We need a vertical immersion coolant pump for our customers' machine tools. The pump end hangs in the coolant tank, and the motor and outlet sit above the lid. A dead pump costs them a shift, so a fitter has to be able to get at the worn parts with ordinary spanners. Plan on 6,000 a year. This is a middle-priced product: cost matters, but not at the price of early failures.

It has to give 60 L/min at 2 bar, in water-based emulsion up to 60 °C. Supply is three-phase, 460 V, 60 Hz, and the machine's starter allows 2 A. It runs all shift, and we want 10,000 hours from the bearings and seals. Chips up to 3 mm get past the tank screens and mustn't block it. The casing must hold 9.8 bar, like the rest of the pipework. We need IP54 above the lid, and anything that leaks past the shaft must run back into the tank, not into the motor.

The lid has a 142 mm hole with four M6 screws on a 160 mm circle, and a flat area 200 mm across around it. The pump may reach 250 mm below the lid's top face, no more, and it must start with the liquid 175 mm below that face. Above the lid there's 275 mm of height, and nothing may stick out more than 130 mm from the centre. One person fits it, so keep it under 15 kg. The outlet is a G3/4 port to ISO 1179-1, and the cable entry is M20 x 1.5.

## Design

**Head through a 142 mm hole**

A two-pole motor on 60 Hz turns at about 3,440 rpm under load. Two bar is 20 m of water, and I want a good margin over that at shut-off.

An 88 mm impeller has a tip speed of 15.9 m/s. Taking half of u²/g gives about 12.8 m a stage, so three stages give 38 m, or 3.8 bar, with the outlet closed. A single impeller for the same head needs 88 × √3 = 152 mm and doesn't pass the lid. Two of 108 mm would pass, but disc friction grows with the fifth power of diameter: 2 × (108/88)⁵ = 5.6, against 3 for my three. I take three.

The impeller outlet is 3.5 mm wide, which lets a 3 mm chip through. Six blades lean back to 18.5° at the rim. At 60 L/min, after blade slip, the ideal head is about 16 m a stage, 49 m in all. If half of that is lost, 2.4 bar remains. Ideal power is flow times ideal head. With these blades it peaks near 640 W at about 120 L/min, which leaves about 110 W of the motor's 750 W for disc friction and the seals. That is not generous: until those losses are worked out, it isn't shown that an open pipe can't overload the motor, and the impellers may have to shrink.

**Reaching the low level**

The stages repeat every 27 mm. With three rings only, the foot would end 171 mm below the lid, above the lowest liquid level. I could add a long plain tube, but that needs another drawing tool. Two more of the same rings, left empty, bring the foot to 225 mm. A sixth would make it 252 mm, too deep.

At the lowest level the liquid still stands 4.5 mm under the first impeller's blades. A priming screw of 31 mm diameter therefore sits on the shaft's foot. It has 24 mm of its height in the liquid, and its top 9 mm run in the first eye and impeller neck.

**Holding the rings together**

The rings are drawn from 1 mm stainless 304. Cast iron rings with 4 mm walls would add about 1.5 kg and use up the mass allowance. Each ring has a 94.2 mm spigot that centres in the 94.3 mm rolled rim below it; only the lowest centres by its shoulder, in the suction cup. A 3 mm O-ring sits behind the rim, squeezed 20%.

The casing has to hold 9.8 bar. On the 94.2 mm spigot that is 6.8 kN, or 2.3 kN on each of three straps. An M8 nut at 4 N·m preloads each strap to about 2.5 kN, which keeps the joints shut only while hardly any of it is lost. A strap stretches 0.15 mm at 2.5 kN, so even with no preload left the joints would part by only 0.15 × 2.3/2.5 = 0.14 mm at 9.8 bar, and the O-rings stay squeezed between spigot and ring wall. The weakest strap section is at the stud's fork: 11.5 × 2.5 mm, 87 MPa at preload. The hook is the harder place. I prop its toe on the suction cup's recess so that it can't uncurl.

**A long shaft, and coolant below a motor**

Motor and pump share one shaft. That takes 245.5 mm above the lid and leaves 29.5 mm. A separate motor would want a coupling of some 30 mm and another 12 mm bearing, so it doesn't fit.

The lowest impeller hangs 189 mm under the lower ball bearing. Unsupported, about 25 N sideways would bend the shaft by about 0.25 mm, which is all the radial play of the impeller neck in its wear ring. So a silicon carbide bearing runs in the coolant just above the first impeller, with 0.08 mm of play. Its bush floats in an O-ring and follows the shaft. The neck rings are PTFE and also float.

Pressure pushes the impellers down: 1.27 bar × 817 mm² × 3 is 310 N, and with the rotor's weight I allow 350 N. The 6203 bearing in the head takes this on its floor. The upper 6202 floats under a wave washer, whose 100 N or so also ends up on the lower bearing, as does the seal spring's 30 N: 480 N in all.

The mechanical seal is carbide on carbide. What passes it falls into a chamber under the flange, open to the tank on two sides. Above that come a lip seal and then an open lantern, drained to the tank by two 6 mm holes. Coolant has to cross all of this before it reaches the ball bearing. The seals sit on a 14 mm step, so they pass clear of the flats on the 12 mm shaft below.

**The motor**

750 W at a nominal 3,500 rpm is 2.05 N·m. The core is 110 mm outside, 58 mm in the bore and 85 mm long, with a 0.3 mm air gap. Such a gap needs good centring, so the head carries a 111.94 mm register for the frame's 112 mm socket.

The frame is aluminium, shrunk on the core with 0.18 mm of interference. Aluminium outgrows steel by about 0.12 mm over 110 mm for each 100 K, so some grip remains when hot. Two spring pins keep the core in place if the frame overheats.

A fitter has to take the frame off to reach the lower ball bearing, so its four screws have hexagon heads. M5 screws would stand 6 mm from the frame's wall, too close for an 8 mm ring spanner, which is some 13 mm across. M4 screws fit on a 131 mm circle, 6.5 mm from the wall, and their 7 mm ring spanner is some 12 mm across. At 2.5 N·m each clamps with about 3.1 kN. A sideways push of 500 N at the top of the cowl, 220 mm above the joint, pulls on one screw with only about 0.5 kN. The end shield has the same hexagon heads.

**How the pieces are made at 6,000 a year**

- **Head:** grey iron, sand cast with cores for the wet passage, drain and lantern, then machined. Flange, rim and lugs are drawn with 1.1° of draft; the seats still need stock.
- **Rings, cup, discs and cowl:** blanked and drawn. The rings share one set of tools for 30,000 a year. Blades and vanes have tabs that locate them for laser welding.
- **Frame, end shield, terminal box and lid:** die cast in A380, with the frame's fins in four parallel groups so that slides can draw them.
- **Rotor cage:** gravity die cast in A356 through the rotor core.
- **Shaft and steel sleeves:** turned; the shaft's seats are ground.
- **Bought:** ball bearings, seals, O-rings, circlips, fasteners and the cable gland.

**Order of assembly**

Impellers and stages are welded first, before rubber and PTFE go in. The rotor is shrunk on the shaft, and the retainer, lower bearing and circlip follow from below. The shaft drops into the head through the lip seal, and the retainer is screwed down. The wound motor frame and end shield go on top.

From below come the mechanical seal, the two empty rings, then impellers, sleeves and working rings in turn. One M8 lock nut clamps the impellers, sleeves and priming screw on the shaft. The cup and its three straps slide over the stack as a basket and are tightened evenly. Fan, cowl and terminal box finish it.

**Check against the brief**

- 60 L/min at 2 bar: 2.4 bar estimated; to be tested.
- 2 A: about 1.8 A estimated; to be tested.
- 460 V, all shift: not shown; the winding's turns and its temperature at full load are still to be calculated.
- 60 °C emulsion: stainless, carbide, PTFE and nitrile rubbers suit it. The grey iron head relies on the emulsion's rust inhibitor; to be tested.
- 10,000 hours: the lower ball bearing reaches about 11,000 h at the thrust of a closed outlet, from (9.6 kN / (1.5 × 480 N))³ million turns, which is enough only if the side load stays under about 60 N. That load and the grease life at the bearing's temperature must be worked out before release. Seals and wet bearing are to be tested.
- 3 mm chips: narrowest way 3.5 mm, so single chips pass; clumps are to be tested.
- 9.8 bar: 2.3 kN a strap, only just under the 2.5 kN preload, and friction in the thread or bedding of the hooks can use up the difference. The O-rings should seal even then; the joints are to be tested under pressure, the hooks, cup and stud welds by pulling beyond the preload.
- IP54: to be tested.
- Leakage back to the tank: drained below and above the flange; met.
- Lid: a 140 mm rim in the 142 mm hole, 8 mm slots for the M6 screws, a 180 mm flange; met.
- Depth 225 mm of 250, height 245.5 mm of 275, reach about 117 mm of 130, at the outlet; met.
- Start at 175 mm: the screw is wet; lift to be tested.
- Mass: 13.5 kg of 15; met.
- G3/4 port (26.44 mm thread, 16.5 mm deep, in a 39 mm face) and M20 x 1.5 entry: met.
- Ordinary spanners: at the wet end three nuts free the stack and one more frees impellers and seal, but the shaft has no pair of flats in reach to hold it by while that last nut turns. It needs one at the fan end. Worn neck rings and the wet bearing's bush are changed with their whole ring. Missed for the ball bearings: a 7 mm spanner undoes the end shield, frame and bearing retainer, but the job also needs a screwdriver, circlip pliers and a puller. Would the buyer accept a screwdriver for disconnecting the cable in the terminal box, and pliers and a puller for the rest?
- Middle price: not costed; parts and tools have to be priced for 6,000 a year first.

Some weak spots stay open. The coolant lubricates the seal and wet bearing, so the pump must never run dry for longer than it takes to prime; can the buyer's tank have a level switch that stops it? There is no valve, so the pipe empties at each stop; the buyer must say if that needs a check valve. There is no strainer, only three holes for one, so chips over 3.5 mm can lodge in an impeller; if the tank screens ever pass them, a strainer must be added. The hooks will bed in slightly at the first tightening, so the nuts must be brought back to 4 N·m before their thread locker sets. A356 conducts worse than pure aluminium and may hold small voids in the bars, so each rotor has to be tested.

design.py (build123d, millimetres) builds the pieces and their assembly, and ends with product, the parts list, where each made piece names the folder of its shop programs. Its other words: bodies: what moves as one, the first standing still; joins: how the copies of a body hold; joints: a tree, each at 0 in the pose drawn; flexible: thin and springy; order: each copy with the way it comes from, and how far; show: about six seconds of the product at work; stands: false if it is held, hung or bolted down; mounted: what a wall, door or bench holds; in_place: wound, tied or threaded where it sits; yearly: how many are made in a year; spec: the ratings, loads, sizes and flows of such a product; harnesses: wires and cables with their ends, holds and runs, cut to length; tolerances: datums, sizes and fits that matter, by piece. Part 1 of 2:

FILE: design.py
"""Vertical immersion coolant pump: five stage rings, three impellers, 0.75 kW two-pole motor on the same shaft."""
from math import copysign, cos, degrees, radians, sin, sqrt, tan

from build123d import *


# Heights in the product; the outlet points to +x, the terminal box to -x
STACK_Z, MOUNT_Z, COWL_Z, COWL_SCREW_Z, TOP_Z, BOX_Z = 52, 225, 416, 433, 470.5, 305
TIP_Z, HUB_Z, STOP_Z, CORE_Z, CORE_L, SHIELD_Z, FAN_Z = 10, 23.5, 169, 297, 85, 422, 444
STRAP_ANGLES, CUP_WINDOW_ANGLES = (60, 180, 300), (0, 120, 240)
TIGHT, GRIP = 0.04, 0.09  # interference of the rotor on its shaft, and of bellows, fan hub and spring pin
STATOR_TIGHT = 0.18  # on the diameter: the aluminium frame still grips the core when it is hot

# Stages; a chamber stands on its shoulder, and the heights of what is in it count from its deck
STACK_R, PITCH, RINGS, EYE_D, SPIGOT_H = 50.5, 27, 5, 33, 8
SHEET, CHAMBER_T, STAGES, SPIGOT_R, SPIGOT_PLAY = 0.8, 1, 3, 47.1, 0.05
CORD, JOINT_RING_D, GROOVE_W, BACKING = 3, 94, 4, (2, 3)  # O-rings squeezed 20%; the flat wire behind them
IMPELLER_R, NECK_R, NECK_Z, BACK_Z, BLADE_H, VANE_H, BLADES = 44, 18, 2, 13, 3.5, 8, 6
# Blades of 30 degrees at the eye and 18.5 at the rim: best at 4 m3/h, and the three take under 750 W at any flow
BLADE_ARC, VANE_ARC = (30, 17.5, 149, 97), (26, 23, 128, 70)  # radius, its centre off the axis, start, sweep
TAB_W, TABS = 3, (0.25, 0.75)  # tabs that locate a vane, and their places along it
NECK_RING_D, NECK_RING_H, NECK_PLAY, RING_SEAT_R, CAP_R, CAP_HOLE_D, GUIDE_HOLE_D = 46, 5, 0.5, 31, 24.3, 39, 17.5
GUIDE_Z = PITCH - CHAMBER_T - VANE_H - SHEET
SLEEVE_D, SLEEVE_BORE, JOURNAL_L, STOP_T, EDGE = 16, 12.1, 12, 2, 0.3
BUSH_D, BUSH_H, BUSH_FOOT, BUSH_FLOAT, BUSH_CORD = 23, 7, (21.8, 19.4, 1.5), 0.25, 1.5  # foot: across, over its flats, high
HOLDER_D, HOLDER_H, PILOT_D, HOLDER_LIP, HOLDER_GROOVE = 28, 6.2, 26, 0.5, (25.4, 3.2, 2)  # groove: across, from, wide
HOLDER_BORE, PILOT_H = BUSH_D + 2 * BUSH_FLOAT, BUSH_FOOT[2] + SHEET
STAGE_SLEEVE_L = PITCH - SHEET
SHORT_SLEEVE_L = STAGE_SLEEVE_L - JOURNAL_L
SHOULDERS = [STACK_Z + k * PITCH for k in range(RINGS)]
GROOVES = [z + PITCH - CHAMBER_T - GROOVE_W for z in SHOULDERS]
DECKS = [z - SPIGOT_H + CHAMBER_T for z in SHOULDERS[:STAGES]]
BACKS = [z + BACK_Z for z in DECKS]
BUSH_Z = DECKS[0] + GUIDE_Z + SHEET - PILOT_H
LONG_SLEEVE_L = STOP_Z - STOP_T - BACKS[-1] - SHEET
HUB_L = BACKS[0] - HUB_Z
FLIGHT_D, FLIGHT_LEAD, FLIGHT_SWEEP, FLIGHT_T, FLIGHT_Z = 31, 27, 350, 1, 26  # its upper third runs in the first eye and impeller neck
LEAD_IN = 1.2  # depth of the 30 degree chamfers at the mouths of seats

# Suction cup and straps
CUP_T, BEAD_R, CUP_RECESS_R, CUP_RECESS_H, CUP_HOLE_D, STRAINER_PCD = 1.5, 4.5, 38, 9, 60, 67
CUP_WINDOW, CUP_WINDOW_Z = (48, 24), 29
STRAP_W, STRAP_T, STRAP_L, HOOK_R = 18, 2.5, 184, 2.5
TOE_L, TOE_LEAN, FORK_W = 11, 29, 6.5
STRAP_X = STACK_R + 0.1
HOOK_SLOT, CUP_Z = (42.5, 48.3, 20), 1.9  # inner and outer radius, width; the outer edge rests in the bottom of the hook
CUP_SEAT, CUP_H = (1.3, 0.75), STACK_Z + 0.65 - CUP_Z  # the first chamber's round shoulder centres in this 30 degree seat
STUD_Z, STUD_L, STUD_THREAD, STUD_D = 170, 40, 22, 7.2
STUD_X = STRAP_X + STRAP_T + sqrt(STUD_D**2 - FORK_W**2) / 2  # it lies in the strap's fork, close to the line of pull

# Pump head; heights from the mounting face
FLANGE_R, FLANGE_T, FLANGE_PCD, FLANGE_SLOT, RIM_R, RIM_H = 90, 5.5, 160, 8, 70, 4
HEAD_FOOT = STACK_Z + RINGS * PITCH - MOUNT_Z
COLLAR_R, WAIST_R, WAIST_Z, LUG_R, LUG_TOP, SPOT_D, SPOT_X = 53, 44, -25, 9, -26.8, 56, 72.8
MOTOR_SEAT, SILL, LANTERN_TOP, POST_HALF, DRAIN_X = 25, 7.5, 16, 26, (-36, 12)
SOCKET_R, REGISTER_H, LANTERN_R, WET_R, BOSS_R, BEARING_FLOOR = 56, 3, 62, 42, 28, 22
REGISTER_R, SOCKET_LEAD = SOCKET_R - 0.03, 0.7  # centres the motor frame, and with it the air gap; the frame's lead-in
NOSE_Z, NOSE_LEAD, WEEP_D, WEEP_PCD = HEAD_FOOT - SPIGOT_H, 2.5, 6, 114  # spigot for the top chamber; drains of the lantern
OUTLET_X, OUTLET_Z, OUTLET_AF, OUTLET_L = 115, 28, 39, 19
PORT_D, PORT_PITCH, PORT_DEPTH, PORT_DRILL = 26.44, 1.814, 16.5, (24.5, 19.5)
DUCT_WALL, PORT_CORE_R, SAND_DRAFT = 4.5, 11.2, 1.1
DUCT = [(31.5, -27, 90, 9.5, 16), (37, -10, 60, 8.5, 15), (52, 3, 33, 7, 14), (70, 12, 27, 6, 13),
        (86, 21.5, 22, 9.5, 13), (101, OUTLET_Z, 0, 10.5, 10.6)]  # x, z, climb, half height and half width inside

# Shaft, bearings and seals
SHAFT_D, FLATS, COLLAR_D, ROTOR_SEAT_D, FAN_SEAT_D, FAN_FLAT, FAN_HUB_H = 12, 8.5, 22, 20, 12, 5, 10
SEAL_D, RAMP = 14, (0.8, 2)  # the seals pass clear of the flats, and climb a ramp to their seat
LOWER, UPPER = (17, 24.4, 40, 12), (15, 21.4, 35, 11)  # 6203 and 6202: bore, inner ring, outside, width
SEAL_SEAT, SEAL_HEAD, LIP_SEAL = (25, 6.6), (24, 28.4), (24, 7)  # EN 12756 and DIN 3760, 14 mm shaft
SEAL_FLOOR = STOP_Z + SEAL_HEAD[1] + SEAL_SEAT[1] - MOUNT_Z
SEAL_MOUTH = SEAL_FLOOR - 6
SHAFT_HOLE_D, BEARING_HOLE_D, CLAMP_D, CLAMP_PCD, CLAMP_T = 18, 34, 82, 70, 2  # the retainer's screws stand outside the rotor
BEARING_CLIP, FAN_CLIP, CLIP_W = (16.2, 2.3, 3.8), (11.5, 1.8, 3.3), 1.1  # DIN 471 17 and 12: groove, ring, lug
JOURNAL = (SHAFT_D + 0.05, SLEEVE_D - 0.08, JOURNAL_L)
BEARING_Z = MOUNT_Z + BEARING_FLOOR
BOSS_TOP = BEARING_FLOOR + LOWER[3] - 0.1  # the retainer bears on the outer ring first
FLATS_Z, RELIEF_Z, RELIEF_D, CENTRE_HOLE, FAN_CLIP_Z = HUB_Z + 2.5, HUB_Z, 6.4, 2.6, FAN_Z + FAN_HUB_H + 0.1
SHAFT_TOP = FAN_Z + FAN_HUB_H + 4
SHAFT_STEPS = [(8, TIP_Z), (SHAFT_D, FLATS_Z), (SEAL_D, STOP_Z), (LOWER[0] + 0.01, BEARING_Z - 5), (COLLAR_D, BEARING_Z + LOWER[3]),
               (ROTOR_SEAT_D + TIGHT, CORE_Z), (19, CORE_Z + CORE_L + 2), (UPPER[0] + 0.01, SHIELD_Z), (FAN_SEAT_D, FAN_Z)]  # diameter, from height
SHAFT_ENDS = [z for _, z in SHAFT_STEPS[1:]] + [SHAFT_TOP]

# Motor
FRAME_Z = MOUNT_Z + MOTOR_SEAT
FRAME_H = SHIELD_Z - FRAME_Z
FRAME_R, FIN_R, FIN_TIP, FIN_PITCH, BOX_FIN_PITCH, FOOT_T, FOOT_PCD = 59, 69, 1.6, 11, 9.5, 7, 131
SHIELD_SPIGOT_R, SHIELD_PCD, SHIELD_T, WAVE_GAP, WAVE_T = 44, 99, 3.5, 2, 0.5
STATOR_R, BORE_R, AIR_GAP, SLOTS, LINER_T, CUFF, COIL_END = 55, 29, 0.3, 18, 0.25, 2, 25
SLOT_MOUTH, SLOT_CENTRE, SLOT_R, WEDGE_R, WEDGE_LEG = 30.5, 38.2, 4.6, 3.65, 2
FLANK = 180 / SLOTS
WEDGE_X = SLOT_CENTRE - (SLOT_R - LINER_T - WEDGE_R) / sin(radians(FLANK))
BARS, BAR, BAR_R, SKEW, END_RING = 16, (7.5, 5.3), 24.5, 20, (12, 28.2, 13)
# Two ISO 8752 pins keep the stator if the frame overheats: one in its keyway, one under it, clear of the longest stack
PIN_D, PIN_L, PIN_CLEAR, KEY_ANGLE = 4, 6, 0.6, 190
PINS = [Rot(0, 0, angle) * Pos(FRAME_R, 0, z) * Rot(0, -90, 0) for angle, z in ((KEY_ANGLE, CORE_Z + PIN_D), (-KEY_ANGLE, CORE_Z - PIN_CLEAR - PIN_D / 2))]
FAN_R, FAN_H, FAN_WALL, FAN_BLADES = 57, 19, 2, 9
COWL_R, COWL_T, COWL_CORNER, GRILLE_R, GRILLE_RISE = 70.5, 0.8, 10, 55, 4.5
VENT_D, VENT_RINGS, PEEP_D = 6, [(17.5, 14), (25.5, 20), (33.5, 26), (41.5, 32), (49.5, 36)], 7.5
PLATE_SWEEP, PLATE_H, PLATE_T, PLATE_Z = 50, 24, 0.5, 422

# Terminal box; its z points away from the motor, its y up, its x to the gland
PAD_X, PAD, BOX_W, BOX_H, BOX_CORNER, LID_H, LID_BAND, LID_SCREWS, LID_SEAT = 62, (78, 86), 83, 30, 7, 12, 5, 70, 10
GLAND_Y, GLAND_Z = 8, 14.5
WALL, FLOOR, PLINTH, GASKET, GASKET_GAP, BOX_SCREWS = 2.5, 3, 7, 1.5, 1.2, (56, 52)
LEAD_HOLE, LEAD_Y, EARTH_AT = (28, 14), -26, (29, -13)
BOARD, BOARD_Y, POSTS, BOARD_SCREWS, BOARD_WEB, LINK_W, LINK_T = (36, 48, 12), 10, (22, 16), 16, 4, 9, 0.8
BOX_AT = Plane((-PAD_X - GASKET_GAP, 0, BOX_Z), x_dir=(0, -1, 0), z_dir=(-1, 0, 0)).location
GLAND_AT = Pos(BOX_W / 2 + GLAND_Z * tan(radians(1)), GLAND_Y, GLAND_Z) * Rot(0, 91, 0)
UP = (Align.CENTER, Align.CENTER, Align.MIN)
DOWN = (Align.CENTER, Align.CENTER, Align.MAX)


def polar(r, angle):
    return r * cos(radians(angle)), r * sin(radians(angle))


def circle_of(pcd, count, start=45):
    return [polar(pcd / 2, start + k * 360 / count) for k in range(count)]


CLAMP_HOLES, STRAINER_HOLES = circle_of(CLAMP_PCD, 3, 60), circle_of(STRAINER_PCD, 3, STRAP_ANGLES[0])
FOOT_HOLES, SHIELD_HOLES, WEEP_HOLES = circle_of(FOOT_PCD, 4), circle_of(SHIELD_PCD, 4), circle_of(WEEP_PCD, 2, 90)


def corners(w, h):
    return [(x * w / 2, y * h / 2) for x in (1, -1) for y in (1, -1)]


PAD_HOLES = [*corners(*BOX_SCREWS), EARTH_AT]


def outline(points, plane=Plane.XZ):
    """A face through corners (u, v) or (u, v, radius)."""
    with BuildSketch() as sketch:
        Polygon(*[p[:2] for p in points], align=None)
        for u, v, radius in (p for p in points if len(p) == 3):
            fillet(sketch.vertices().sort_by_distance((u, v, 0))[0], radius)
    return plane * sketch.face()


def sheet(points, thickness, plane=Plane.XZ):
    """The section of a sheet that lies left of a line with rounded corners (u, v, radius)."""
    with BuildSketch() as sketch:
        with BuildLine():
            FilletPolyline(*[p[:2] for p in points], radius=[p[2] for p in points[1:-1]])
            offset(amount=thickness, side=Side.LEFT)
        make_face()
    return plane * sketch.face()


def rod(d, z0, z1, at=((0, 0),), mode=Mode.ADD):
    with Locations(*[(x, y, z0) for x, y in at]):
        Cylinder(d / 2, z1 - z0, align=UP, mode=mode)


def bore(d, z0, z1, at=((0, 0),)):
    rod(d, z0, z1, at, Mode.SUBTRACT)


def lead_in(d, z, way, depth=LEAD_IN):
    """Chamfers the mouth at z of a bore that runs up (1) or down (-1) from it."""
    revolve(outline([(0, z), (d / 2 + depth * tan(radians(30)), z), (d / 2, z + way * depth), (0, z + way * depth)]), Axis.Z, mode=Mode.SUBTRACT)


def flatted(d, flats, play=0):
    with BuildSketch() as sketch:
        Circle((d + play) / 2)
        Rectangle(2 * d, flats + play, mode=Mode.INTERSECT)
    return sketch.face()


def drive_hole():
    """The hole that takes the shaft's two flats."""
    return flatted(SHAFT_D, FLATS, SLEEVE_BORE - SHAFT_D)


def make_ring(inside, outside, height):
    with BuildPart() as ring:
        rod(outside, 0, height)
        bore(inside, 0, height)
    return ring.part


# ---------------------------------------------------------------- pump head
def duct(wall=0):
    """The curved way from the top chamber to the outlet."""
    rows = DUCT if wall else [(DUCT[0][0] - 1, HEAD_FOOT, *DUCT[0][2:]), *DUCT]
    with BuildPart() as way:
        for x, z, climb, high, wide in rows:
            with BuildSketch(Plane((x, 0, z), x_dir=(0, 1, 0), z_dir=(cos(radians(climb)), 0, sin(radians(climb))))):
                Ellipse(wide + wall, high + wall)
        loft()
    return way.part


def strap_lugs():
    with BuildSketch() as lugs:
        with PolarLocations(0, 3, STRAP_ANGLES[0]):
            add(outline([(34, -27), (SPOT_X - 0.5, 0, LUG_R), (34, 27)], Plane.XY))  # the flanks run into the waist, so the pattern draws
    return lugs.sketch


def retainer_lugs():
    with BuildSketch() as lugs:
        with PolarLocations(CLAMP_PCD / 2 - 5, 3, 60):
            SlotCenterToCenter(10, 12)
    return lugs.sketch


def gabled(shape, root, eaves):
    """A plate from root to eaves, whose outer face rises toward the parting plane XZ for draft."""
    half = shape.bounding_box().max.Y + 1
    ridge = eaves + copysign(half * tan(radians(SAND_DRAFT)), eaves - root)
    with BuildPart() as plate:
        extrude(outline([(-half, root), (half, root), (half, eaves), (0, ridge), (-half, eaves)], Plane.YZ), 2 * half, both=True)
        extrude(shape, FLANGE_R, both=True, mode=Mode.INTERSECT)
    return plate.part


def head_body():
    """The outside of the casting."""
    top, flange, rim = MOTOR_SEAT + REGISTER_H, Face(Wire.make_circle(FLANGE_R + 1)), Face(Wire.make_circle(RIM_R))
    with BuildPart() as body:
        add(gabled(flange, 0, FLANGE_T))
        revolve(outline([(0, 0), (FLANGE_R, 0), (FLANGE_R, FLANGE_T + 1.8, 3), (0, FLANGE_T + 1.8)]), Axis.Z, mode=Mode.INTERSECT)
        add(gabled(rim, 0, -RIM_H))
        revolve(outline([(0, HEAD_FOOT), (COLLAR_R, HEAD_FOOT), (COLLAR_R, WAIST_Z - 1, 2), (WAIST_R, WAIST_Z - 0.5, 2),
                         (WAIST_R, -RIM_H, 3), (RIM_R - 2, -RIM_H), (RIM_R - 2, 1), (RIM_R + 5, 1), (RIM_R + 5, FLANGE_T),
                         (RIM_R, FLANGE_T, 3), (RIM_R, MOTOR_SEAT), (REGISTER_R, MOTOR_SEAT), (REGISTER_R, top),
                         (REGISTER_R - 6, top), (REGISTER_R - 7, LANTERN_TOP + 5, 3), (BOSS_R + 1, LANTERN_TOP + 5, 3),
                         (BOSS_R, BOSS_TOP), (0, BOSS_TOP)]), Axis.Z)
        extrude(Pos(0, 0, BOSS_TOP) * retainer_lugs(), LANTERN_TOP - BOSS_TOP)
        rod(2 * SPIGOT_R, NOSE_Z, HEAD_FOOT)
        add(gabled(strap_lugs(), HEAD_FOOT, LUG_TOP + 1.5))
        add(duct(DUCT_WALL))
        with BuildPart():  # eight-sided outlet boss
            with BuildSketch(Plane.YZ.offset(OUTLET_X)):
                with Locations((0, OUTLET_Z)):
                    octagon = RegularPolygon(OUTLET_AF / 2, 8, major_radius=False)
                fillet(octagon.vertices(), 6)
            extrude(amount=-OUTLET_L - 4)
            with Locations((OUTLET_X, 0, OUTLET_Z)):
                Cone(OUTLET_AF / 2 + OUTLET_L, OUTLET_AF / 2 - 4, OUTLET_L + 4, rotation=(0, -90, 0), align=UP, mode=Mode.INTERSECT)
    return body.part


def head_rooms():
    """The three cored rooms: the wet way, the drain under the flange and the open lantern above it."""
    with BuildPart() as wet:
        revolve(outline([(0, NOSE_Z - 5), (WET_R, NOSE_Z - 5), (WET_R, WAIST_Z - 4.5, 3), (19, SEAL_FLOOR - 1, 2),
                         (17, SEAL_MOUTH, 1), (0, SEAL_MOUTH)]), Axis.Z)
        add(duct())
        with Locations(Pos(DUCT[-1][0] - 3, 0, OUTLET_Z) * Rot(0, 90, 0)):
            Cylinder(PORT_CORE_R, OUTLET_L + 5, align=UP)
    with BuildPart() as drain:
        revolve(outline([(0, SEAL_FLOOR + 4), (16, SEAL_FLOOR + 4), (WAIST_R, WAIST_Z), (COLLAR_R, WAIST_Z),
                         (COLLAR_R, -8), (WAIST_R - 2, -8), (30, -4), (0, -4)]), Axis.Z)
        with BuildSketch():
            Circle(WAIST_R - 5)
            with Locations((sum(DRAIN_X) / 2, 0)):
                Rectangle(DRAIN_X[1] - DRAIN_X[0], 2 * FLANGE_R)
        extrude(amount=HEAD_FOOT, mode=Mode.INTERSECT)
        add(duct(DUCT_WALL + 0.2), mode=Mode.SUBTRACT)
    with BuildPart() as lantern:
        revolve(outline([(0, SILL), (17, SILL, 1), (19, 1.5, 3), (LANTERN_R, 1.5, 3), (LANTERN_R, LANTERN_TOP, 2), (0, LANTERN_TOP)]), Axis.Z)
        with BuildSketch(Plane.XY.offset(SILL)):
            Circle(RIM_R + 2)
            for angle in (0, 90):
                Rectangle(2 * FLANGE_R, 2 * POST_HALF, rotation=angle, mode=Mode.SUBTRACT)
        extrude(amount=LANTERN_TOP - SILL)
        add(duct(DUCT_WALL + 0.2), mode=Mode.SUBTRACT)
    return [wet.part, drain.part, lantern.part]


def make_pump_head():
    with BuildPart() as head:
        add(head_body())
        for room in head_rooms():
            add(room, mode=Mode.SUBTRACT)
        revolve(outline([(SPIGOT_R - NOSE_LEAD * tan(radians(30)), NOSE_Z), (STACK_R, NOSE_Z), (SPIGOT_R, NOSE_Z + NOSE_LEAD)]), Axis.Z, mode=Mode.SUBTRACT)
        with Locations((0, 0, MOTOR_SEAT)):  # the motor seat runs out in the outlet neck
            add(make_ring(2 * REGISTER_R + 2, 2 * RIM_R + 2, REGISTER_H), mode=Mode.SUBTRACT)
        bore(SEAL_SEAT[0], HEAD_FOOT, SEAL_FLOOR)
        bore(SHAFT_HOLE_D, SEAL_FLOOR, 0)
        bore(LIP_SEAL[0], 0, LANTERN_TOP)
        bore(BEARING_HOLE_D, LANTERN_TOP, BEARING_FLOOR)
        bore(LOWER[2], BEARING_FLOOR, BOSS_TOP)
        lead_in(SEAL_SEAT[0], SEAL_MOUTH, 1)
        lead_in(LIP_SEAL[0], SILL, -1)
        lead_in(LOWER[2], BOSS_TOP, -1)
        bore(WEEP_D, -2 * RIM_H, SILL, WEEP_HOLES)
        with BuildSketch():  # tank bolt slots
            with PolarLocations(FLANGE_R, 4, 45):
                SlotCenterToCenter(2 * FLANGE_R - FLANGE_PCD, FLANGE_SLOT)
        extrude(amount=FLANGE_T + 2, mode=Mode.SUBTRACT)
        bore(SPOT_D, LUG_TOP, LUG_TOP + 6, [polar(SPOT_X, a) for a in STRAP_ANGLES])
        bore(9, HEAD_FOOT, LUG_TOP, [polar(STUD_X, a) for a in STRAP_ANGLES])
        bore(4, LANTERN_TOP, MOTOR_SEAT, FOOT_HOLES)
        bore(4, BOSS_TOP - 9.5, BOSS_TOP, CLAMP_HOLES)
        bore(3.3, BOSS_TOP - 12, BOSS_TOP, CLAMP_HOLES)
        with Locations(Pos(OUTLET_X, 0, OUTLET_Z) * Rot(0, -90, 0)):
            bore(PORT_D, 0, PORT_DEPTH)
            bore(PORT_DRILL[0], 0, PORT_DRILL[1])
    return head.part


# ---------------------------------------------------------------- stages
CHAMBER_LINE = [(0, -SPIGOT_H), (SPIGOT_R, -SPIGOT_H, 2.5), (SPIGOT_R, 0, SHEET), (STACK_R, 0, CHAMBER_T + SHEET)]
SHROUD_LINE = [(IMPELLER_R, 0), (NECK_R - SHEET, 0, 3), (NECK_R - SHEET, NECK_Z + BLADE_H - BACK_Z)]
CAP_Z = NECK_RING_H + 0.5
SEAT_LINE = [(CAP_R - SHEET, CAP_Z - SHEET), (CAP_R - SHEET, 0, 2 * SHEET), (RING_SEAT_R, 0)]
CAP_LINE = [(0, CAP_Z), (CAP_R, CAP_Z, SHEET), (CAP_R, 2 * SHEET)]
CUP_LINE = [(0, CUP_RECESS_H), (CUP_RECESS_R, CUP_RECESS_H, 2), (CUP_RECESS_R + 1, 0, 4), (STACK_R, 0, BEAD_R), (STACK_R, CUP_H)]
COWL_H = TOP_Z - COWL_Z
COWL_LINE = [(COWL_R, 0), (COWL_R, COWL_H - GRILLE_RISE, COWL_CORNER), (GRILLE_R + 4, COWL_H - GRILLE_RISE, 3), (GRILLE_R, COWL_H, 4), (0, COWL_H)]
VENTS = [p for r, count in VENT_RINGS for p in circle_of(2 * r, count, 90)]


def make_chamber():
    """Its rim is rolled in and sized. The shoulder above stands on the rim, and the spigot centres in it."""
    with BuildPart() as chamber:
        revolve(sheet([*CHAMBER_LINE, (STACK_R, PITCH, CHAMBER_T + SHEET), (SPIGOT_R + SPIGOT_PLAY, PITCH)], CHAMBER_T), Axis.Z)
        chamfer(chamber.edges().filter_by(GeomType.CIRCLE).group_by(Axis.Z)[-1].sort_by(SortBy.RADIUS)[0], 0.55)
        bore(EYE_D, -SPIGOT_H, 0)
    return chamber.part


def make_backing_ring():
    """With the chamber's rim it forms the O-ring's groove"""
    outside = 2 * (STACK_R - CHAMBER_T)
    return make_ring(outside - 2 * BACKING[0], outside, BACKING[1])


def make_neck_ring():
    with BuildPart() as ring:
        add(make_ring(2 * NECK_R + NECK_PLAY, NECK_RING_D, NECK_RING_H))
        lead_in(2 * NECK_R + NECK_PLAY, NECK_RING_H, -1)
    return ring.part


def make_ring_seat():
    with BuildPart() as seat:
        revolve(sheet(SEAT_LINE, SHEET), Axis.Z)
    return seat.part


def make_ring_cap():
    with BuildPart() as cap:
        revolve(sheet(CAP_LINE, SHEET), Axis.Z)
        bore(CAP_HOLE_D, CAP_Z, CAP_Z + SHEET)
    return cap.part


def vane_places(arc, heights=(0,)):
    return [Rot(0, 0, k * 360 / BLADES) * Pos(arc[1], 0, z) * Rot(0, 0, arc[3] - arc[2]) for z in heights for k in range(BLADES)]


def tab_slots(arc):
    with BuildSketch() as slots:
        with Locations(*[place * Rot(0, 0, -along * arc[3]) * Pos(arc[0] + SHEET / 2, 0) for place in vane_places(arc) for along in TABS]):
            Rectangle(SHEET + 0.2, TAB_W + 0.1)
    return slots.sketch


def make_guide_plate(hole=GUIDE_HOLE_D):
    with BuildPart() as plate:
        add(make_ring(hole, 2 * IMPELLER_R, SHEET))
        extrude(tab_slots(VANE_ARC), SHEET, mode=Mode.SUBTRACT)
    return plate.part


def make_bearing_plate():
    return make_guide_plate(PILOT_D + 2 * SPIGOT_PLAY)


def curved_strip(radius, sweep, thickness, height):
    """A strip bent about Z, clockwise from +X; radius is that of its hollow side."""
    with BuildPart() as strip:
        with BuildSketch(Plane.XZ):
            with Locations((radius, 0)):
                Rectangle(thickness, height, align=Align.MIN)
        revolve(axis=-Axis.Z, revolution_arc=sweep)
    return strip.part


def tabbed_vane(arc, height, edges):
    """It has tabs on its lower edge, or on both."""
    tab = degrees(TAB_W / (arc[0] + SHEET / 2))
    with BuildPart() as vane:
        add(curved_strip(arc[0], arc[3], SHEET, height))
        with Locations(*[Pos(0, 0, -SHEET) * Rot(0, 0, tab / 2 - along * arc[3]) for along in TABS]):
            add(curved_strip(arc[0], tab, SHEET, height + edges * SHEET))
    return vane.part


def make_return_vane():
    return tabbed_vane(VANE_ARC, VANE_H, 1)


def make_impeller_vane():
    return tabbed_vane(BLADE_ARC, BLADE_H, 2)


def driven_disc(d, height):
    with BuildPart() as disc:
        rod(d, 0, height)
        extrude(drive_hole(), height, mode=Mode.SUBTRACT)
    return disc.part


def make_impeller_plate():
    with BuildPart() as plate:
        add(driven_disc(2 * IMPELLER_R, SHEET))
        extrude(tab_slots(BLADE_ARC), SHEET, mode=Mode.SUBTRACT)
    return plate.part


def make_impeller_shroud():
    with BuildPart() as shroud:
        revolve(sheet(SHROUD_LINE, SHEET), Axis.Z)
        extrude(tab_slots(BLADE_ARC), -SHEET, mode=Mode.SUBTRACT)
    return shroud.part


def make_stop_washer():
    return driven_disc(SEAL_HEAD[0], STOP_T)


def make_priming_hub():
    return driven_disc(SLEEVE_D, HUB_L)


def helical(r0, r1, z0, z1):
    """A rectangle swept along the priming screw's right-hand helix."""
    with BuildPart() as turn:
        with BuildLine():
            Helix(FLIGHT_LEAD, FLIGHT_LEAD * FLIGHT_SWEEP / 360, r0)
        sweep(outline([(r0, z0), (r1, z0), (r1, z1), (r0, z1)]), is_frenet=True)
    return turn.part


def make_priming_flight():
    return helical(SLEEVE_D / 2 + 0.02, FLIGHT_D / 2, 0, FLIGHT_T)


def make_short_sleeve():
    return make_ring(SLEEVE_BORE, SLEEVE_D, SHORT_SLEEVE_L)


def make_stage_sleeve():
    return make_ring(SLEEVE_BORE, SLEEVE_D, STAGE_SLEEVE_L)


def make_long_sleeve():
    return make_ring(SLEEVE_BORE, SLEEVE_D, LONG_SLEEVE_L)


def make_carbide_sleeve(stock=0):
    inside, outside, height = JOURNAL
    with BuildPart() as sleeve:
        rod(outside + 2 * stock, -stock, height + stock)
        chamfer(sleeve.edges().filter_by(GeomType.CIRCLE), EDGE + 2 * stock)
        bore(inside - 2 * stock, -stock, height + stock)
    return sleeve.part


def make_carbide_bush(stock=0):
    """It floats in an O-ring, and lines itself up with the shaft. The flats of its foot keep it from turning."""
    foot, flats, step = BUSH_FOOT
    r = BUSH_D / 2 + stock
    with BuildPart() as bush:
        revolve(outline([(0, step), (foot / 2, step), (r, step + 1), (r, BUSH_H - EDGE - stock), (BUSH_D / 2 - EDGE, BUSH_H), (0, BUSH_H)]), Axis.Z)
        extrude(flatted(foot, flats), step)
        bore(SLEEVE_D - 2 * stock, 0, BUSH_H)
        chamfer(bush.edges().filter_by(GeomType.CIRCLE).sort_by(SortBy.RADIUS)[:2], EDGE + stock)
    return bush.part


def make_bush_holder(collar=0):
    """Its lip is rolled in over the bush, and stays clear of it; until then it is a straight collar of that height."""
    foot, flats, floor = BUSH_FOOT
    r, roof = HOLDER_BORE / 2, BUSH_H + 0.2
    with BuildPart() as holder:
        rod(PILOT_D, 0, PILOT_H)
        rod(HOLDER_D, PILOT_H, HOLDER_H)
        if collar:
            rod(HOLDER_BORE + 2 * HOLDER_LIP, HOLDER_H, HOLDER_H + collar)
        bore(HOLDER_BORE, floor, HOLDER_H + collar)
        if not collar:
            revolve(sheet([(r - 1.4, roof), (r, roof, HOLDER_LIP), (r, HOLDER_H)], HOLDER_LIP), Axis.Z)
        bore(HOLDER_GROOVE[0], HOLDER_GROOVE[1], sum(HOLDER_GROOVE[1:]))
        extrude(flatted(foot, flats, 2 * BUSH_FLOAT), floor, mode=Mode.SUBTRACT)
    return holder.part


def hook_slot():
    inside, outside, width = HOOK_SLOT
    with BuildSketch() as slot:
        Circle(outside)
        Circle(inside, mode=Mode.SUBTRACT)
        with Locations((outside, 0)):
            Rectangle(outside, width, mode=Mode.INTERSECT)
        fillet(slot.vertices().filter_by(lambda v: abs(v.Y) > 1), 1)
    return slot.face()


def make_suction_cup():
    with BuildPart() as cup:
        revolve(sheet(CUP_LINE, CUP_T), Axis.Z)
        with Locations((0, 0, CUP_H)):
            Cone(STACK_R - CUP_T, STACK_R - CUP_T + CUP_SEAT[0], CUP_SEAT[1], align=DOWN, mode=Mode.SUBTRACT)
        bore(CUP_HOLE_D, 0, CUP_H)
        bore(3.3, 0, CUP_H, STRAINER_HOLES)  # for the screws of a strainer
        with BuildSketch():
            with PolarLocations(0, 3, STRAP_ANGLES[0]):
                add(hook_slot())
        extrude(amount=CUP_RECESS_H + 2, mode=Mode.SUBTRACT)
        for angle in CUP_WINDOW_ANGLES:
            with BuildSketch(Plane.YZ.rotated((0, 0, angle))):
                with Locations((0, CUP_WINDOW_Z)):
                    Ellipse(CUP_WINDOW[0] / 2, CUP_WINDOW[1] / 2)
            extrude(amount=STACK_R + 1, mode=Mode.SUBTRACT)
    return cup.part


def make_strap():
    """The toe passes through the cup's slot and lies on the shoulder of its recess, which keeps the hook from uncurling:
    so propped, the strap stretches 0.15 mm under its preload and still holds at twice the rated pressure."""
    centre = Vector(STRAP_X - HOOK_R, STRAP_T + HOOK_R)
    heel, sole, toe = (centre + polar(HOOK_R, angle) for angle in (0, 270, 180 + TOE_LEAN))
    with BuildPart() as strap:
        with BuildSketch(Plane.XZ):
            with BuildLine():
                Line((STRAP_X, STRAP_L), heel)
                ThreePointArc(heel, sole, toe)
                Line(toe, toe + polar(TOE_L, 90 + TOE_LEAN))
                offset(amount=STRAP_T, side=Side.LEFT)
            make_face()
        extrude(amount=STRAP_W / 2, both=True)
        with Locations((STRAP_X, 0, STUD_Z)):
            Box(3 * STRAP_T, FORK_W, STUD_L, align=UP, mode=Mode.SUBTRACT)
    return strap.part


def make_strap_stud():
    with BuildPart() as stud:
        rod(STUD_D, 0, STUD_L)
        rod(8, STUD_L - STUD_THREAD, STUD_L)
        chamfer(stud.edges().sort_by(Axis.Z)[0], 0.5)
    return stud.part


# ---------------------------------------------------------------- motor
def make_shaft():
    """Its z is the height in the product."""
    with BuildPart() as shaft:
        for (d, z0), z1 in zip(SHAFT_STEPS, SHAFT_ENDS):
            low, high = RAMP if z1 < CORE_Z else (0, 0), 0.5 if z1 > CORE_Z else 0  # lead-in toward the nearer end
            points = [(0, z0), (d / 2 - low[0], z0), (d / 2, z0 + low[1]), (d / 2, z1 - high), (d / 2 - high * 0.6, z1), (0, z1)]
            revolve(outline(list(dict.fromkeys(points))), Axis.Z)
        with Locations((0, 0, RELIEF_Z)):
            add(make_ring(RELIEF_D, SHAFT_D, FLATS_Z - RELIEF_Z), mode=Mode.SUBTRACT)
        for clip, z in ((BEARING_CLIP, BEARING_Z - CLIP_W), (FAN_CLIP, FAN_CLIP_Z)):
            with Locations((0, 0, z)):
                add(make_ring(clip[0], COLLAR_D, CLIP_W), mode=Mode.SUBTRACT)
        with Locations(*[(0, side * (FLATS / 2 + 1), FLATS_Z) for side in (1, -1)]):
            Box(SHAFT_D, 2, STOP_Z - FLATS_Z, align=UP, mode=Mode.SUBTRACT)
        with Locations((0, FAN_FLAT + 1, FAN_Z)):
            Box(FAN_SEAT_D, 2, SHAFT_TOP - FAN_Z, align=UP, mode=Mode.SUBTRACT)
        with Locations(Pos(0, 0, TIP_Z), Pos(0, 0, SHAFT_TOP) * Rot(180, 0, 0)):  # centre holes
            Cone(CENTRE_HOLE * tan(radians(30)), 0, CENTRE_HOLE, align=UP, mode=Mode.SUBTRACT)
    return shaft.part


def make_bearing_retainer():
    with BuildPart() as plate:
        add(make_ring(BEARING_HOLE_D, CLAMP_D, CLAMP_T))
        bore(4.5, 0, CLAMP_T, CLAMP_HOLES)
    return plate.part


def rotor_bars():
    with BuildSketch() as slots:
        with PolarLocations(BAR_R, BARS):
            SlotOverall(*BAR)
    return [Solid.extrude_linear_with_rotation(face, (0, 0, 0), (0, 0, CORE_L), SKEW) for face in slots.faces()]


def make_rotor_core(stock=0):
    with BuildPart() as core:
        add(make_ring(ROTOR_SEAT_D - 2 * stock, 2 * (BORE_R - AIR_GAP + stock), CORE_L))
        add(rotor_bars(), mode=Mode.SUBTRACT)
    return core.part


def make_rotor_cage():
    inside, outside, height = END_RING
    with BuildPart() as cage:
        for root, end in ((0, -height), (CORE_L, CORE_L + height)):
            revolve(outline([(inside, root), (outside, root), (outside, end + copysign(0.5, root - end), 1), (inside + 0.6, end, 1)]), Axis.Z)
        add(rotor_bars())
    return cage.part


def stator_slot(inset=0, start=SLOT_MOUTH):
    """A round-bottomed slot between parallel teeth."""
    r = SLOT_R - inset
    dx, y = polar(r, 90 + FLANK)
    x = SLOT_CENTRE + dx
    mouth = y - (x - start) * tan(radians(FLANK))
    with BuildSketch() as slot:
        with BuildLine():
            Polyline((x, y), (start, mouth), (start, -mouth), (x, -y))
            ThreePointArc((x, -y), (SLOT_CENTRE + r, 0), (x, y))
        make_face()
    return slot.face()


def make_stator_core(stock=0):
    with BuildPart() as core:
        with BuildSketch():
            Circle(STATOR_R + STATOR_TIGHT / 2 + stock)
            Circle(BORE_R, mode=Mode.SUBTRACT)
            with PolarLocations(0, SLOTS):
                add(stator_slot(), mode=Mode.SUBTRACT)
            with PolarLocations(BORE_R + 1, SLOTS):  # the wire goes in here
                Rectangle(3, 2.4, mode=Mode.SUBTRACT)
            with PolarLocations(STATOR_R, 1, KEY_ANGLE):  # keyway, behind a tooth
                Rectangle(4.6, PIN_D + 0.3, mode=Mode.SUBTRACT)
        extrude(amount=CORE_L)
    return core.part


def make_slot_liner():
    with BuildPart() as liner:
        with BuildSketch():
            add(stator_slot())
            add(stator_slot(LINER_T), mode=Mode.SUBTRACT)
        extrude(amount=CORE_L / 2 + CUFF, both=True)
    return liner.part


def wedge_section(radius, leg):
    """A round nose toward the slot's mouth, with legs along its flanks."""
    root = Vector(WEDGE_X, 0) + polar(radius, 90 + FLANK)
    tip = root + polar(leg, FLANK)
    with BuildSketch() as section:
        with BuildLine():
            Polyline(root, tip, (tip.X, -tip.Y), (root.X, -root.Y))
            ThreePointArc((root.X, -root.Y), (WEDGE_X - radius, 0), root)
        make_face()
    return section.face()


def make_slot_wedge():
    """It shuts the slot behind the tooth tips, and laps the liner."""
    with BuildPart() as wedge:
        with BuildSketch():
            add(wedge_section(WEDGE_R, WEDGE_LEG))
            add(wedge_section(WEDGE_R - LINER_T, WEDGE_LEG + 1), mode=Mode.SUBTRACT)
        extrude(amount=CORE_L / 2 + CUFF, both=True)
    return wedge.part


def make_winding():
    with BuildPart() as winding:
        with BuildSketch():
            with PolarLocations(0, SLOTS):
                add(stator_slot(LINER_T, WEDGE_X + WEDGE_LEG))
                add(wedge_section(WEDGE_R - LINER_T, WEDGE_LEG + 1))
        extrude(amount=CORE_L / 2 + CUFF + 1, both=True)
        near, far = CORE_L / 2 + CUFF + 0.5, CORE_L / 2 + COIL_END
        for way in (1, -1):
            revolve(outline([(SLOT_MOUTH, way * near), (48, way * near, 4), (48, way * far, 7), (BORE_R + 5, way * far, 5)]), Axis.Z)
    return winding.part


def frame_room(stock=0):
    seat, roof = CORE_Z - FRAME_Z, FRAME_H - 6
    with BuildPart() as room:
        revolve(outline([(0, -stock), (SOCKET_R - 0.3, -stock), (STATOR_R + 0.25, seat - 5), (STATOR_R - 0.3, seat - 3), (STATOR_R - 1.5, roof, 1.5),
                         (SHIELD_SPIGOT_R - 0.3, roof), (SHIELD_SPIGOT_R - 0.6, FRAME_H + stock), (0, FRAME_H + stock)]), Axis.Z)
    return room.part


def fins(pitch, aside, angles):
    """The frame's section with a group of parallel fins at each angle."""
    half = FIN_TIP / 2
    with BuildSketch() as section:
        with Locations(Rot(0, 0, 45)):
            Circle(FRAME_R)
        for y in (k * pitch for k in range(-aside, aside + 1)):
            tip = (FIN_R**2 - y**2) ** 0.5 - 0.3
            fin = outline([(tip - 16, y - half - 0.5), (tip, y - half, 0.6), (tip, y + half, 0.6), (tip - 16, y + half + 0.5)], Plane.XY)
            with PolarLocations(0, len(angles), angles[0], 90 * len(angles)):
                add(fin)
        roots = section.vertices().filter_by(lambda v: abs(Vector(v).length - FRAME_R) < 1e-4 and abs(v.X - v.Y) > 0.01)
        fillet(roots, 0.8)
    return section.face()


def frame_casting(stock=0):
    """The fins stand in four parallel groups, one for each slide of the die."""
    pad_z = BOX_Z - FRAME_Z
    pad = Plane((-PAD_X, 0, pad_z), x_dir=(0, -1, 0), z_dir=(-1, 0, 0))
    with BuildPart() as frame:
        revolve(outline([(0, -stock), (RIM_R + stock, -stock), (RIM_R + stock, FOOT_T), (FRAME_R, FOOT_T, 0.6),
                         (FRAME_R, FRAME_H + stock), (0, FRAME_H + stock)]), Axis.Z)
        for section, start in ((fins(FIN_PITCH, 3, (-90, 0, 90)), FOOT_T - 1), (fins(BOX_FIN_PITCH, 4, (180,)), pad_z + PAD[1] / 2 - 0.5)):
            extrude(Pos(0, 0, start) * section, FRAME_H - 1 - start, dir=(0, 0, 1))
        with BuildSketch(pad):  # rim of the box pad
            RectangleRounded(*PAD, 3)
        extrude(amount=-22, taper=-3)
        with BuildSketch(pad):
            RectangleRounded(PAD[0] - 7, PAD[1] - 11, 3)
        extrude(amount=-22, taper=2, mode=Mode.SUBTRACT)
        rod(2 * FRAME_R, FOOT_T + 1, FRAME_H - 2)
        with Locations(pad.offset(GASKET_GAP)):  # the box lands on these bosses, which set the gasket's squeeze
            with Locations(*PAD_HOLES):
                Cone(4.7, 4, 17, align=DOWN)
        add(frame_room(stock), mode=Mode.SUBTRACT)
        with BuildSketch(pad):  # way for the leads
            with Locations((0, LEAD_Y)):
                SlotOverall(*LEAD_HOLE)
        extrude(amount=-12, taper=3, mode=Mode.SUBTRACT)
    return frame.part


def make_motor_frame():
    with BuildPart() as frame:
        add(frame_casting())
        bore(2 * SOCKET_R, 0, REGISTER_H + 1)
        lead_in(2 * SOCKET_R, 0, 1, SOCKET_LEAD)
        bore(2 * STATOR_R, 0, CORE_Z + CORE_L - FRAME_Z)
        bore(2 * SHIELD_SPIGOT_R, 0, FRAME_H)
        bore(4.5, 0, FOOT_T, FOOT_HOLES)
        bore(4, FRAME_H - 8, FRAME_H, SHIELD_HOLES)
        with Locations(Pos(0, 0, -FRAME_Z) * BOX_AT):
            bore(4, -10, 0, PAD_HOLES)
            bore(3.3, -12, 0, PAD_HOLES)
        with Locations(*[Pos(0, 0, -FRAME_Z) * pin for pin in PINS]):
            bore(PIN_D, -1, PIN_L)
    return frame.part


SHIELD_ROOF = UPPER[3] + WAVE_GAP
SHIELD_TOP = SHIELD_ROOF + 4
EAR_Y = COWL_R - COWL_T - 0.1


def shield_casting(stock=0):
    pocket, spigot = UPPER[2] / 2 - stock, SHIELD_SPIGOT_R - 0.02 + stock
    with BuildPart() as shield:
        with BuildSketch(Plane.XY.offset(-stock)):  # ears for the cowl screws
            Rectangle(14, 2 * COWL_R + 2)
        extrude(amount=20, taper=2)
        revolve(outline([(FRAME_R - 5, -stock), (EAR_Y + 1.6 * stock, -stock), (EAR_Y + 0.6 * stock, 16), (EAR_Y - 8, 16, 1),
                         (EAR_Y - 8.5, SHIELD_T, 1.5), (FRAME_R - 5, SHIELD_T)]), Axis.Z, mode=Mode.INTERSECT)
        revolve(outline([(8, SHIELD_ROOF + 1), (13, SHIELD_ROOF + 1), (13.2, SHIELD_ROOF - stock), (pocket - stock / 2, SHIELD_ROOF - stock),
                         (pocket + stock / 4, -1), (21.5, -1), (22, 0.5), (SHIELD_SPIGOT_R - 4, 0.5, 1), (SHIELD_SPIGOT_R - 3.5, -3), (spigot - stock / 4, -3),
                         (spigot, -stock), (FRAME_R, -stock), (FRAME_R - 0.2, SHIELD_T), (22, SHIELD_T, 2),
                         (21.5, SHIELD_TOP, 2), (8.2, SHIELD_TOP)]), Axis.Z)
    return shield.part


def make_end_shield():
    with BuildPart() as shield:
        add(shield_casting())
        lead_in(UPPER[2], -1, 1)
        bore(4.5, 0, SHIELD_T, SHIELD_HOLES)
        with Locations(*[Pos(0, 0, COWL_SCREW_Z - SHIELD_Z) * Rot(a, 0, 0) for a in (90, -90)]):
            bore(5, FRAME_R, COWL_R)
    return shield.part


def fan_hole():
    with BuildSketch() as sketch:
        Circle((FAN_SEAT_D - GRIP) / 2)
        with Locations((0, FAN_FLAT + 1)):
            Rectangle(FAN_SEAT_D, 2, mode=Mode.SUBTRACT)
    return sketch.face()


def make_fan(hole_draft=0):
    with BuildPart() as fan:
        Cone(FAN_R, FAN_R - 0.1, FAN_WALL, align=UP)
        Cone(FAN_SEAT_D / 2 + 2.6, FAN_SEAT_D / 2 + 2.3, FAN_HUB_H, align=UP)
        with BuildSketch():
            with PolarLocations(FAN_R - 20, FAN_BLADES):
                Rectangle(38, FAN_WALL)
        extrude(amount=FAN_H, taper=0.75)
        extrude(fan_hole(), FAN_HUB_H, taper=hole_draft, mode=Mode.SUBTRACT)
    return fan.part


def make_fan_cowl():
    with BuildPart() as cowl:
        revolve(sheet(COWL_LINE, COWL_T), Axis.Z)
        bore(VENT_D, COWL_H - 2, COWL_H, VENTS)
        bore(PEEP_D, COWL_H - 2, COWL_H)
        with Locations(Pos(0, 0, COWL_SCREW_Z - COWL_Z) * Rot(90, 0, 0)):
            bore(5.5, -COWL_R - 1, COWL_R + 1)
    return cowl.part


def make_rating_plate():
    return curved_strip(COWL_R, PLATE_SWEEP, PLATE_T, PLATE_H)


# ---------------------------------------------------------------- terminal box
LID_HOLES = corners(LID_SCREWS, LID_SCREWS)
BOARD_HOLES = [(0, side * BOARD_SCREWS / 2) for side in (1, -1)]
PLINTH_HOLES = [(x, y + BOARD_Y) for x, y in BOARD_HOLES]
LINK_HOLES = [(0, row * POSTS[1]) for row in (-1, 0, 1)]
TERMINALS = [(side * POSTS[0] / 2, y) for side in (1, -1) for _, y in LINK_HOLES]


def box_casting():
    inner = BOX_W / 2 - WALL
    with BuildPart() as box:
        with BuildSketch():
            RectangleRounded(BOX_W, BOX_W, BOX_CORNER)
        extrude(amount=BOX_H, taper=-1)
        with BuildSketch(Plane.XY.offset(FLOOR)) as room:
            Rectangle(2 * inner, 2 * inner)
            with Locations(*corners(LID_SCREWS + 8, LID_SCREWS + 8)):  # posts for the lid screws
                RectangleRounded(16, 16, 4, mode=Mode.SUBTRACT)
            with Locations((inner, GLAND_Y)):  # wall for the gland's thread
                Rectangle(7, 28, mode=Mode.SUBTRACT)
            fillet(room.vertices().filter_by(lambda v: max(abs(v.X), abs(v.Y)) > inner - 0.1), 1.5)
        extrude(amount=BOX_H - FLOOR, taper=-1.2, mode=Mode.SUBTRACT)
        with Locations(*[(x, y, BOX_H) for x, y in LID_HOLES]):  # cored leads for the tapped holes
            Cone(1.25, 1.55, 8, align=DOWN, mode=Mode.SUBTRACT)
        with BuildSketch():  # plinths for board and earth screw
            with Locations((0, BOARD_Y)):
                SlotOverall(BOARD[1] - 6, 8, rotation=90)
            with Locations(EARTH_AT):
                Circle(4.5)
        extrude(amount=PLINTH, taper=2)
        with BuildSketch():
            with Locations((0, LEAD_Y)):
                SlotOverall(*LEAD_HOLE)
        extrude(amount=FLOOR, taper=-3, mode=Mode.SUBTRACT)
    return box.part


def make_terminal_box():
    with BuildPart() as box:
        add(box_casting())
        bore(4.5, 0, PLINTH, PAD_HOLES)
        bore(4, 0, PLINTH, PLINTH_HOLES)
        bore(4, BOX_H - 10, BOX_H, LID_HOLES)
        bore(3.3, BOX_H - 13, BOX_H, LID_HOLES)
        with Locations(GLAND_AT):  # M20 x 1.5 cable entry
            bore(20, -8, 1)
    return box.part


def lid_room():
    with BuildSketch() as room:
        Rectangle(BOX_W - 5, BOX_W - 5)
        with Locations(*corners(LID_SCREWS + 8, LID_SCREWS + 8)):
            RectangleRounded(22, 22, 7, mode=Mode.SUBTRACT)
        fillet(room.vertices().filter_by(lambda v: max(abs(v.X), abs(v.Y)) > BOX_W / 2 - 3), 1.5)
    return room.face()


def make_box_lid():
    with BuildPart() as lid:
        with BuildSketch():
            RectangleRounded(BOX_W + 1, BOX_W + 1, BOX_CORNER)
        extrude(amount=LID_H, taper=3)
        fillet(lid.edges().group_by(Axis.Z)[-1], 1.5)
        with BuildSketch():
            RectangleRounded(BOX_W + 3, BOX_W + 3, BOX_CORNER + 1)
        extrude(amount=LID_BAND, taper=2)
        extrude(lid_room(), LID_H - WALL, taper=3, mode=Mode.SUBTRACT)
        fillet(lid.edges().filter_by_position(Axis.Z, LID_H - WALL - 0.01, LID_H - WALL + 0.01), 0.8)
        with BuildSketch(Plane.XY.offset(LID_SEAT)):  # sunk corners for the screw heads
            with Locations(*corners(LID_SCREWS + 8, LID_SCREWS + 8)):
                RectangleRounded(17, 17, 4.5)
        extrude(amount=LID_H - LID_SEAT, taper=-5, mode=Mode.SUBTRACT)
        with Locations(*LID_HOLES):
            Cone(2.75, 2.25, LID_SEAT, align=UP, mode=Mode.SUBTRACT)
    return lid.part


def make_lid_gasket():
    with BuildPart() as gasket:
        with BuildSketch():
            RectangleRounded(BOX_W + 2, BOX_W + 2, BOX_CORNER + 1)
            add(lid_room(), mode=Mode.SUBTRACT)
        extrude(amount=GASKET)
        bore(4.5, 0, GASKET, LID_HOLES)
    return gasket.part


def make_box_gasket():
    """Its lead hole is smaller than those in the metal, and keeps the leads off their edges"""
    with BuildPart() as gasket:
        with BuildSketch():
            RectangleRounded(PAD[0], BOX_W, BOX_CORNER)
            with Locations((0, LEAD_Y)):
                SlotOverall(LEAD_HOLE[0] - 4, LEAD_HOLE[1] - 4, mode=Mode.SUBTRACT)
        extrude(amount=GASKET)
        bore(9, 0, GASKET, PAD_HOLES)
    return gasket.part


def make_terminal_board():
    with BuildPart() as board:
        with BuildSketch():
            RectangleRounded(*BOARD[:2], 4)
        extrude(amount=BOARD[2], taper=1.5)
        with BuildSketch():  # pockets that keep the bolts from turning, and 8 mm of creepage from the plinth
            with Locations(*TERMINALS):
                RegularPolygon(3.7, 6, major_radius=False)
        extrude(amount=BOARD[2] - BOARD_WEB, taper=1, mode=Mode.SUBTRACT)
        with Locations(*[(x, y, BOARD_WEB) for x, y in BOARD_HOLES]):  # wells that keep the earthed screws 8 mm from live metal
            Cone(4.7, 4.8, BOARD[2] - BOARD_WEB, align=UP, mode=Mode.SUBTRACT)
        with Locations(*TERMINALS, *BOARD_HOLES):
            Cone(2.35, 2.15, BOARD[2], align=UP, mode=Mode.SUBTRACT)
    return board.part


def make_star_link():
    with BuildPart() as link:
        with BuildSketch():
            SlotCenterToCenter(2 * POSTS[1], LINK_W, rotation=90)
        extrude(amount=LINK_T)
        bore(4.5, 0, LINK_T, LINK_HOLES)
    return link.part


# ---------------------------------------------------------------- bought parts
def hexagon(flats, z0, z1):
    with BuildPart() as prism:
        with BuildSketch(Plane.XY.offset(z0)):
            RegularPolygon(flats / 2, 6, major_radius=False)
        extrude(amount=z1 - z0)
        r, edge = flats / 2 - 0.05, flats / 14
        revolve(outline([(0, z0), (r, z0), (1.2 * r, z0 + edge), (1.2 * r, z1 - edge), (r, z1), (0, z1)]), Axis.Z, mode=Mode.INTERSECT)
    return prism.part


def make_nut(d, flats, height, collar=0):
    with BuildPart() as nut:
        add(hexagon(flats, 0, height))
        if collar:
            with Locations((0, 0, height)):
                Cone(0.47 * flats, 0.4 * flats, collar, align=UP)
        bore(d, 0, height + collar)
    return nut.part


def make_bolt(d, length, flats, height, flange=0):
    with BuildPart() as bolt:
        add(hexagon(flats, 0, height))
        rod(d, -length, 0)
        if flange:
            rod(flange, 0, 1.2)
            cross_recess(d, height)
    return bolt.part


def cross_recess(d, z):
    with Locations(Pos(0, 0, z), Pos(0, 0, z) * Rot(0, 0, 90)):
        Box(d, d / 4, 1.8, align=DOWN, mode=Mode.SUBTRACT)


def make_pan_screw(length):
    with BuildPart() as screw:
        rod(8, 0, 3.1)
        fillet(screw.edges().sort_by(Axis.Z)[-1], 1.6)
        rod(4, -length, 0)
        cross_recess(4, 3.1)
    return screw.part


def make_bearing(size):
    """Inner ring, and outer ring with its seals and balls, which are drawn as one bead"""
    inside, race, outside, width = size
    with BuildPart() as inner:
        add(make_ring(inside, race, width))
        with Locations((0, 0, width / 2)):
            Torus(race / 2 + 2, 3.02, mode=Mode.SUBTRACT)
    with BuildPart() as outer:
        add(make_ring(outside - race + inside, outside, width))
        with Locations((0, 0, 0.3)):
            add(make_ring(race + 0.1, outside - 1, width - 0.6))
        with Locations((0, 0, width / 2)):
            Torus(race / 2 + 2, 3)
    return inner.part, outer.part


def make_o_ring(inside, cord):
    with BuildPart() as ring:
        Torus((inside + cord) / 2, cord / 2)
    return ring.part


def make_circlip(groove, ring, lug):
    eyes = [(groove / 2 + lug / 2 - 0.5, side * (lug / 2 + 0.5)) for side in (1, -1)]
    with BuildPart() as clip:
        rod(groove + 2 * ring, 0, 1)
        rod(lug, 0, 1, eyes)
        bore(1.7, 0, 1, eyes)
        bore(groove, 0, 1)
        with Locations((groove / 2, 0)):
            Box(10, 1.6, 2, mode=Mode.SUBTRACT)
    return clip.part


def make_spring_pin():
    with BuildPart() as pin:
        add(make_ring(PIN_D - 1.6, PIN_D + GRIP, PIN_L))
        with Locations((PIN_D / 2, 0)):
            Box(PIN_D, 0.5, PIN_L, align=UP, mode=Mode.SUBTRACT)
    return pin.part


def make_wave_washer():
    """Three waves; the crests are drawn 0.2 into the shield that presses them."""
    crest = WAVE_GAP + 0.2 - WAVE_T
    with BuildPart() as washer:
        extrude(sheet([(-18, 0), (-14.5, 0, 3), (-9, crest, 3), (-6, crest, 3), (6, 0, 3), (9, 0, 3), (14.5, crest, 3), (18, crest)], WAVE_T), 18, both=True)
        add(make_ring(28, 34.5, 3), mode=Mode.INTERSECT)
    return washer.part


def make_seal_head():
    r, h, bellows = SEAL_HEAD[0] / 2, SEAL_HEAD[1], (SEAL_D - GRIP) / 2
    with BuildPart() as seal:
        revolve(outline([(bellows, 0), (r, 0), (r, 3), (r - 1, 3), (r - 1, 15), (r, 15), (r, h - 3), (10, h - 3), (10, h), (7.5, h), (7.5, 8), (bellows, 8)]), Axis.Z)
    return seal.part


def make_seal_seat():
    """The carbide ring and its rubber cup, which is drawn 0.3 into the bore."""
    d, h = SEAL_SEAT
    ring = make_ring(SEAL_D + 1, d - 3, h - 1)
    with BuildPart() as cup:
        add(make_ring(SHAFT_HOLE_D, d + 0.6, h))
        add(ring, mode=Mode.SUBTRACT)
    return ring, cup.part


def make_lip_seal():
    """Drawn at its free size, which is tight in the bore and on the shaft."""
    r, h = LIP_SEAL[0] / 2 + 0.15, LIP_SEAL[1]
    with BuildPart() as seal:
        revolve(outline([(r, 0), (r, h), (6.9, h), (7.8, 5.5), (7.8, 4), (6.6, 2), (7.8, 1), (9, 1), (9, h - 1.5), (r - 1.5, h - 1.5), (r - 1.5, 0)]), Axis.Z)
    return seal.part


def make_v_ring():
    """Stretched on the shaft; its lip is drawn 0.2 into the shield on which it runs."""
    r = UPPER[0] / 2 - 0.2
    with BuildPart() as ring:
        revolve(outline([(r, 4.5), (r, 1.8), (r + 3, -0.2), (r + 3.2, 0.4), (r + 1.4, 1.9), (r + 3.2, 1.9), (r + 2.6, 4.5)]), Axis.Z)
    return ring.part
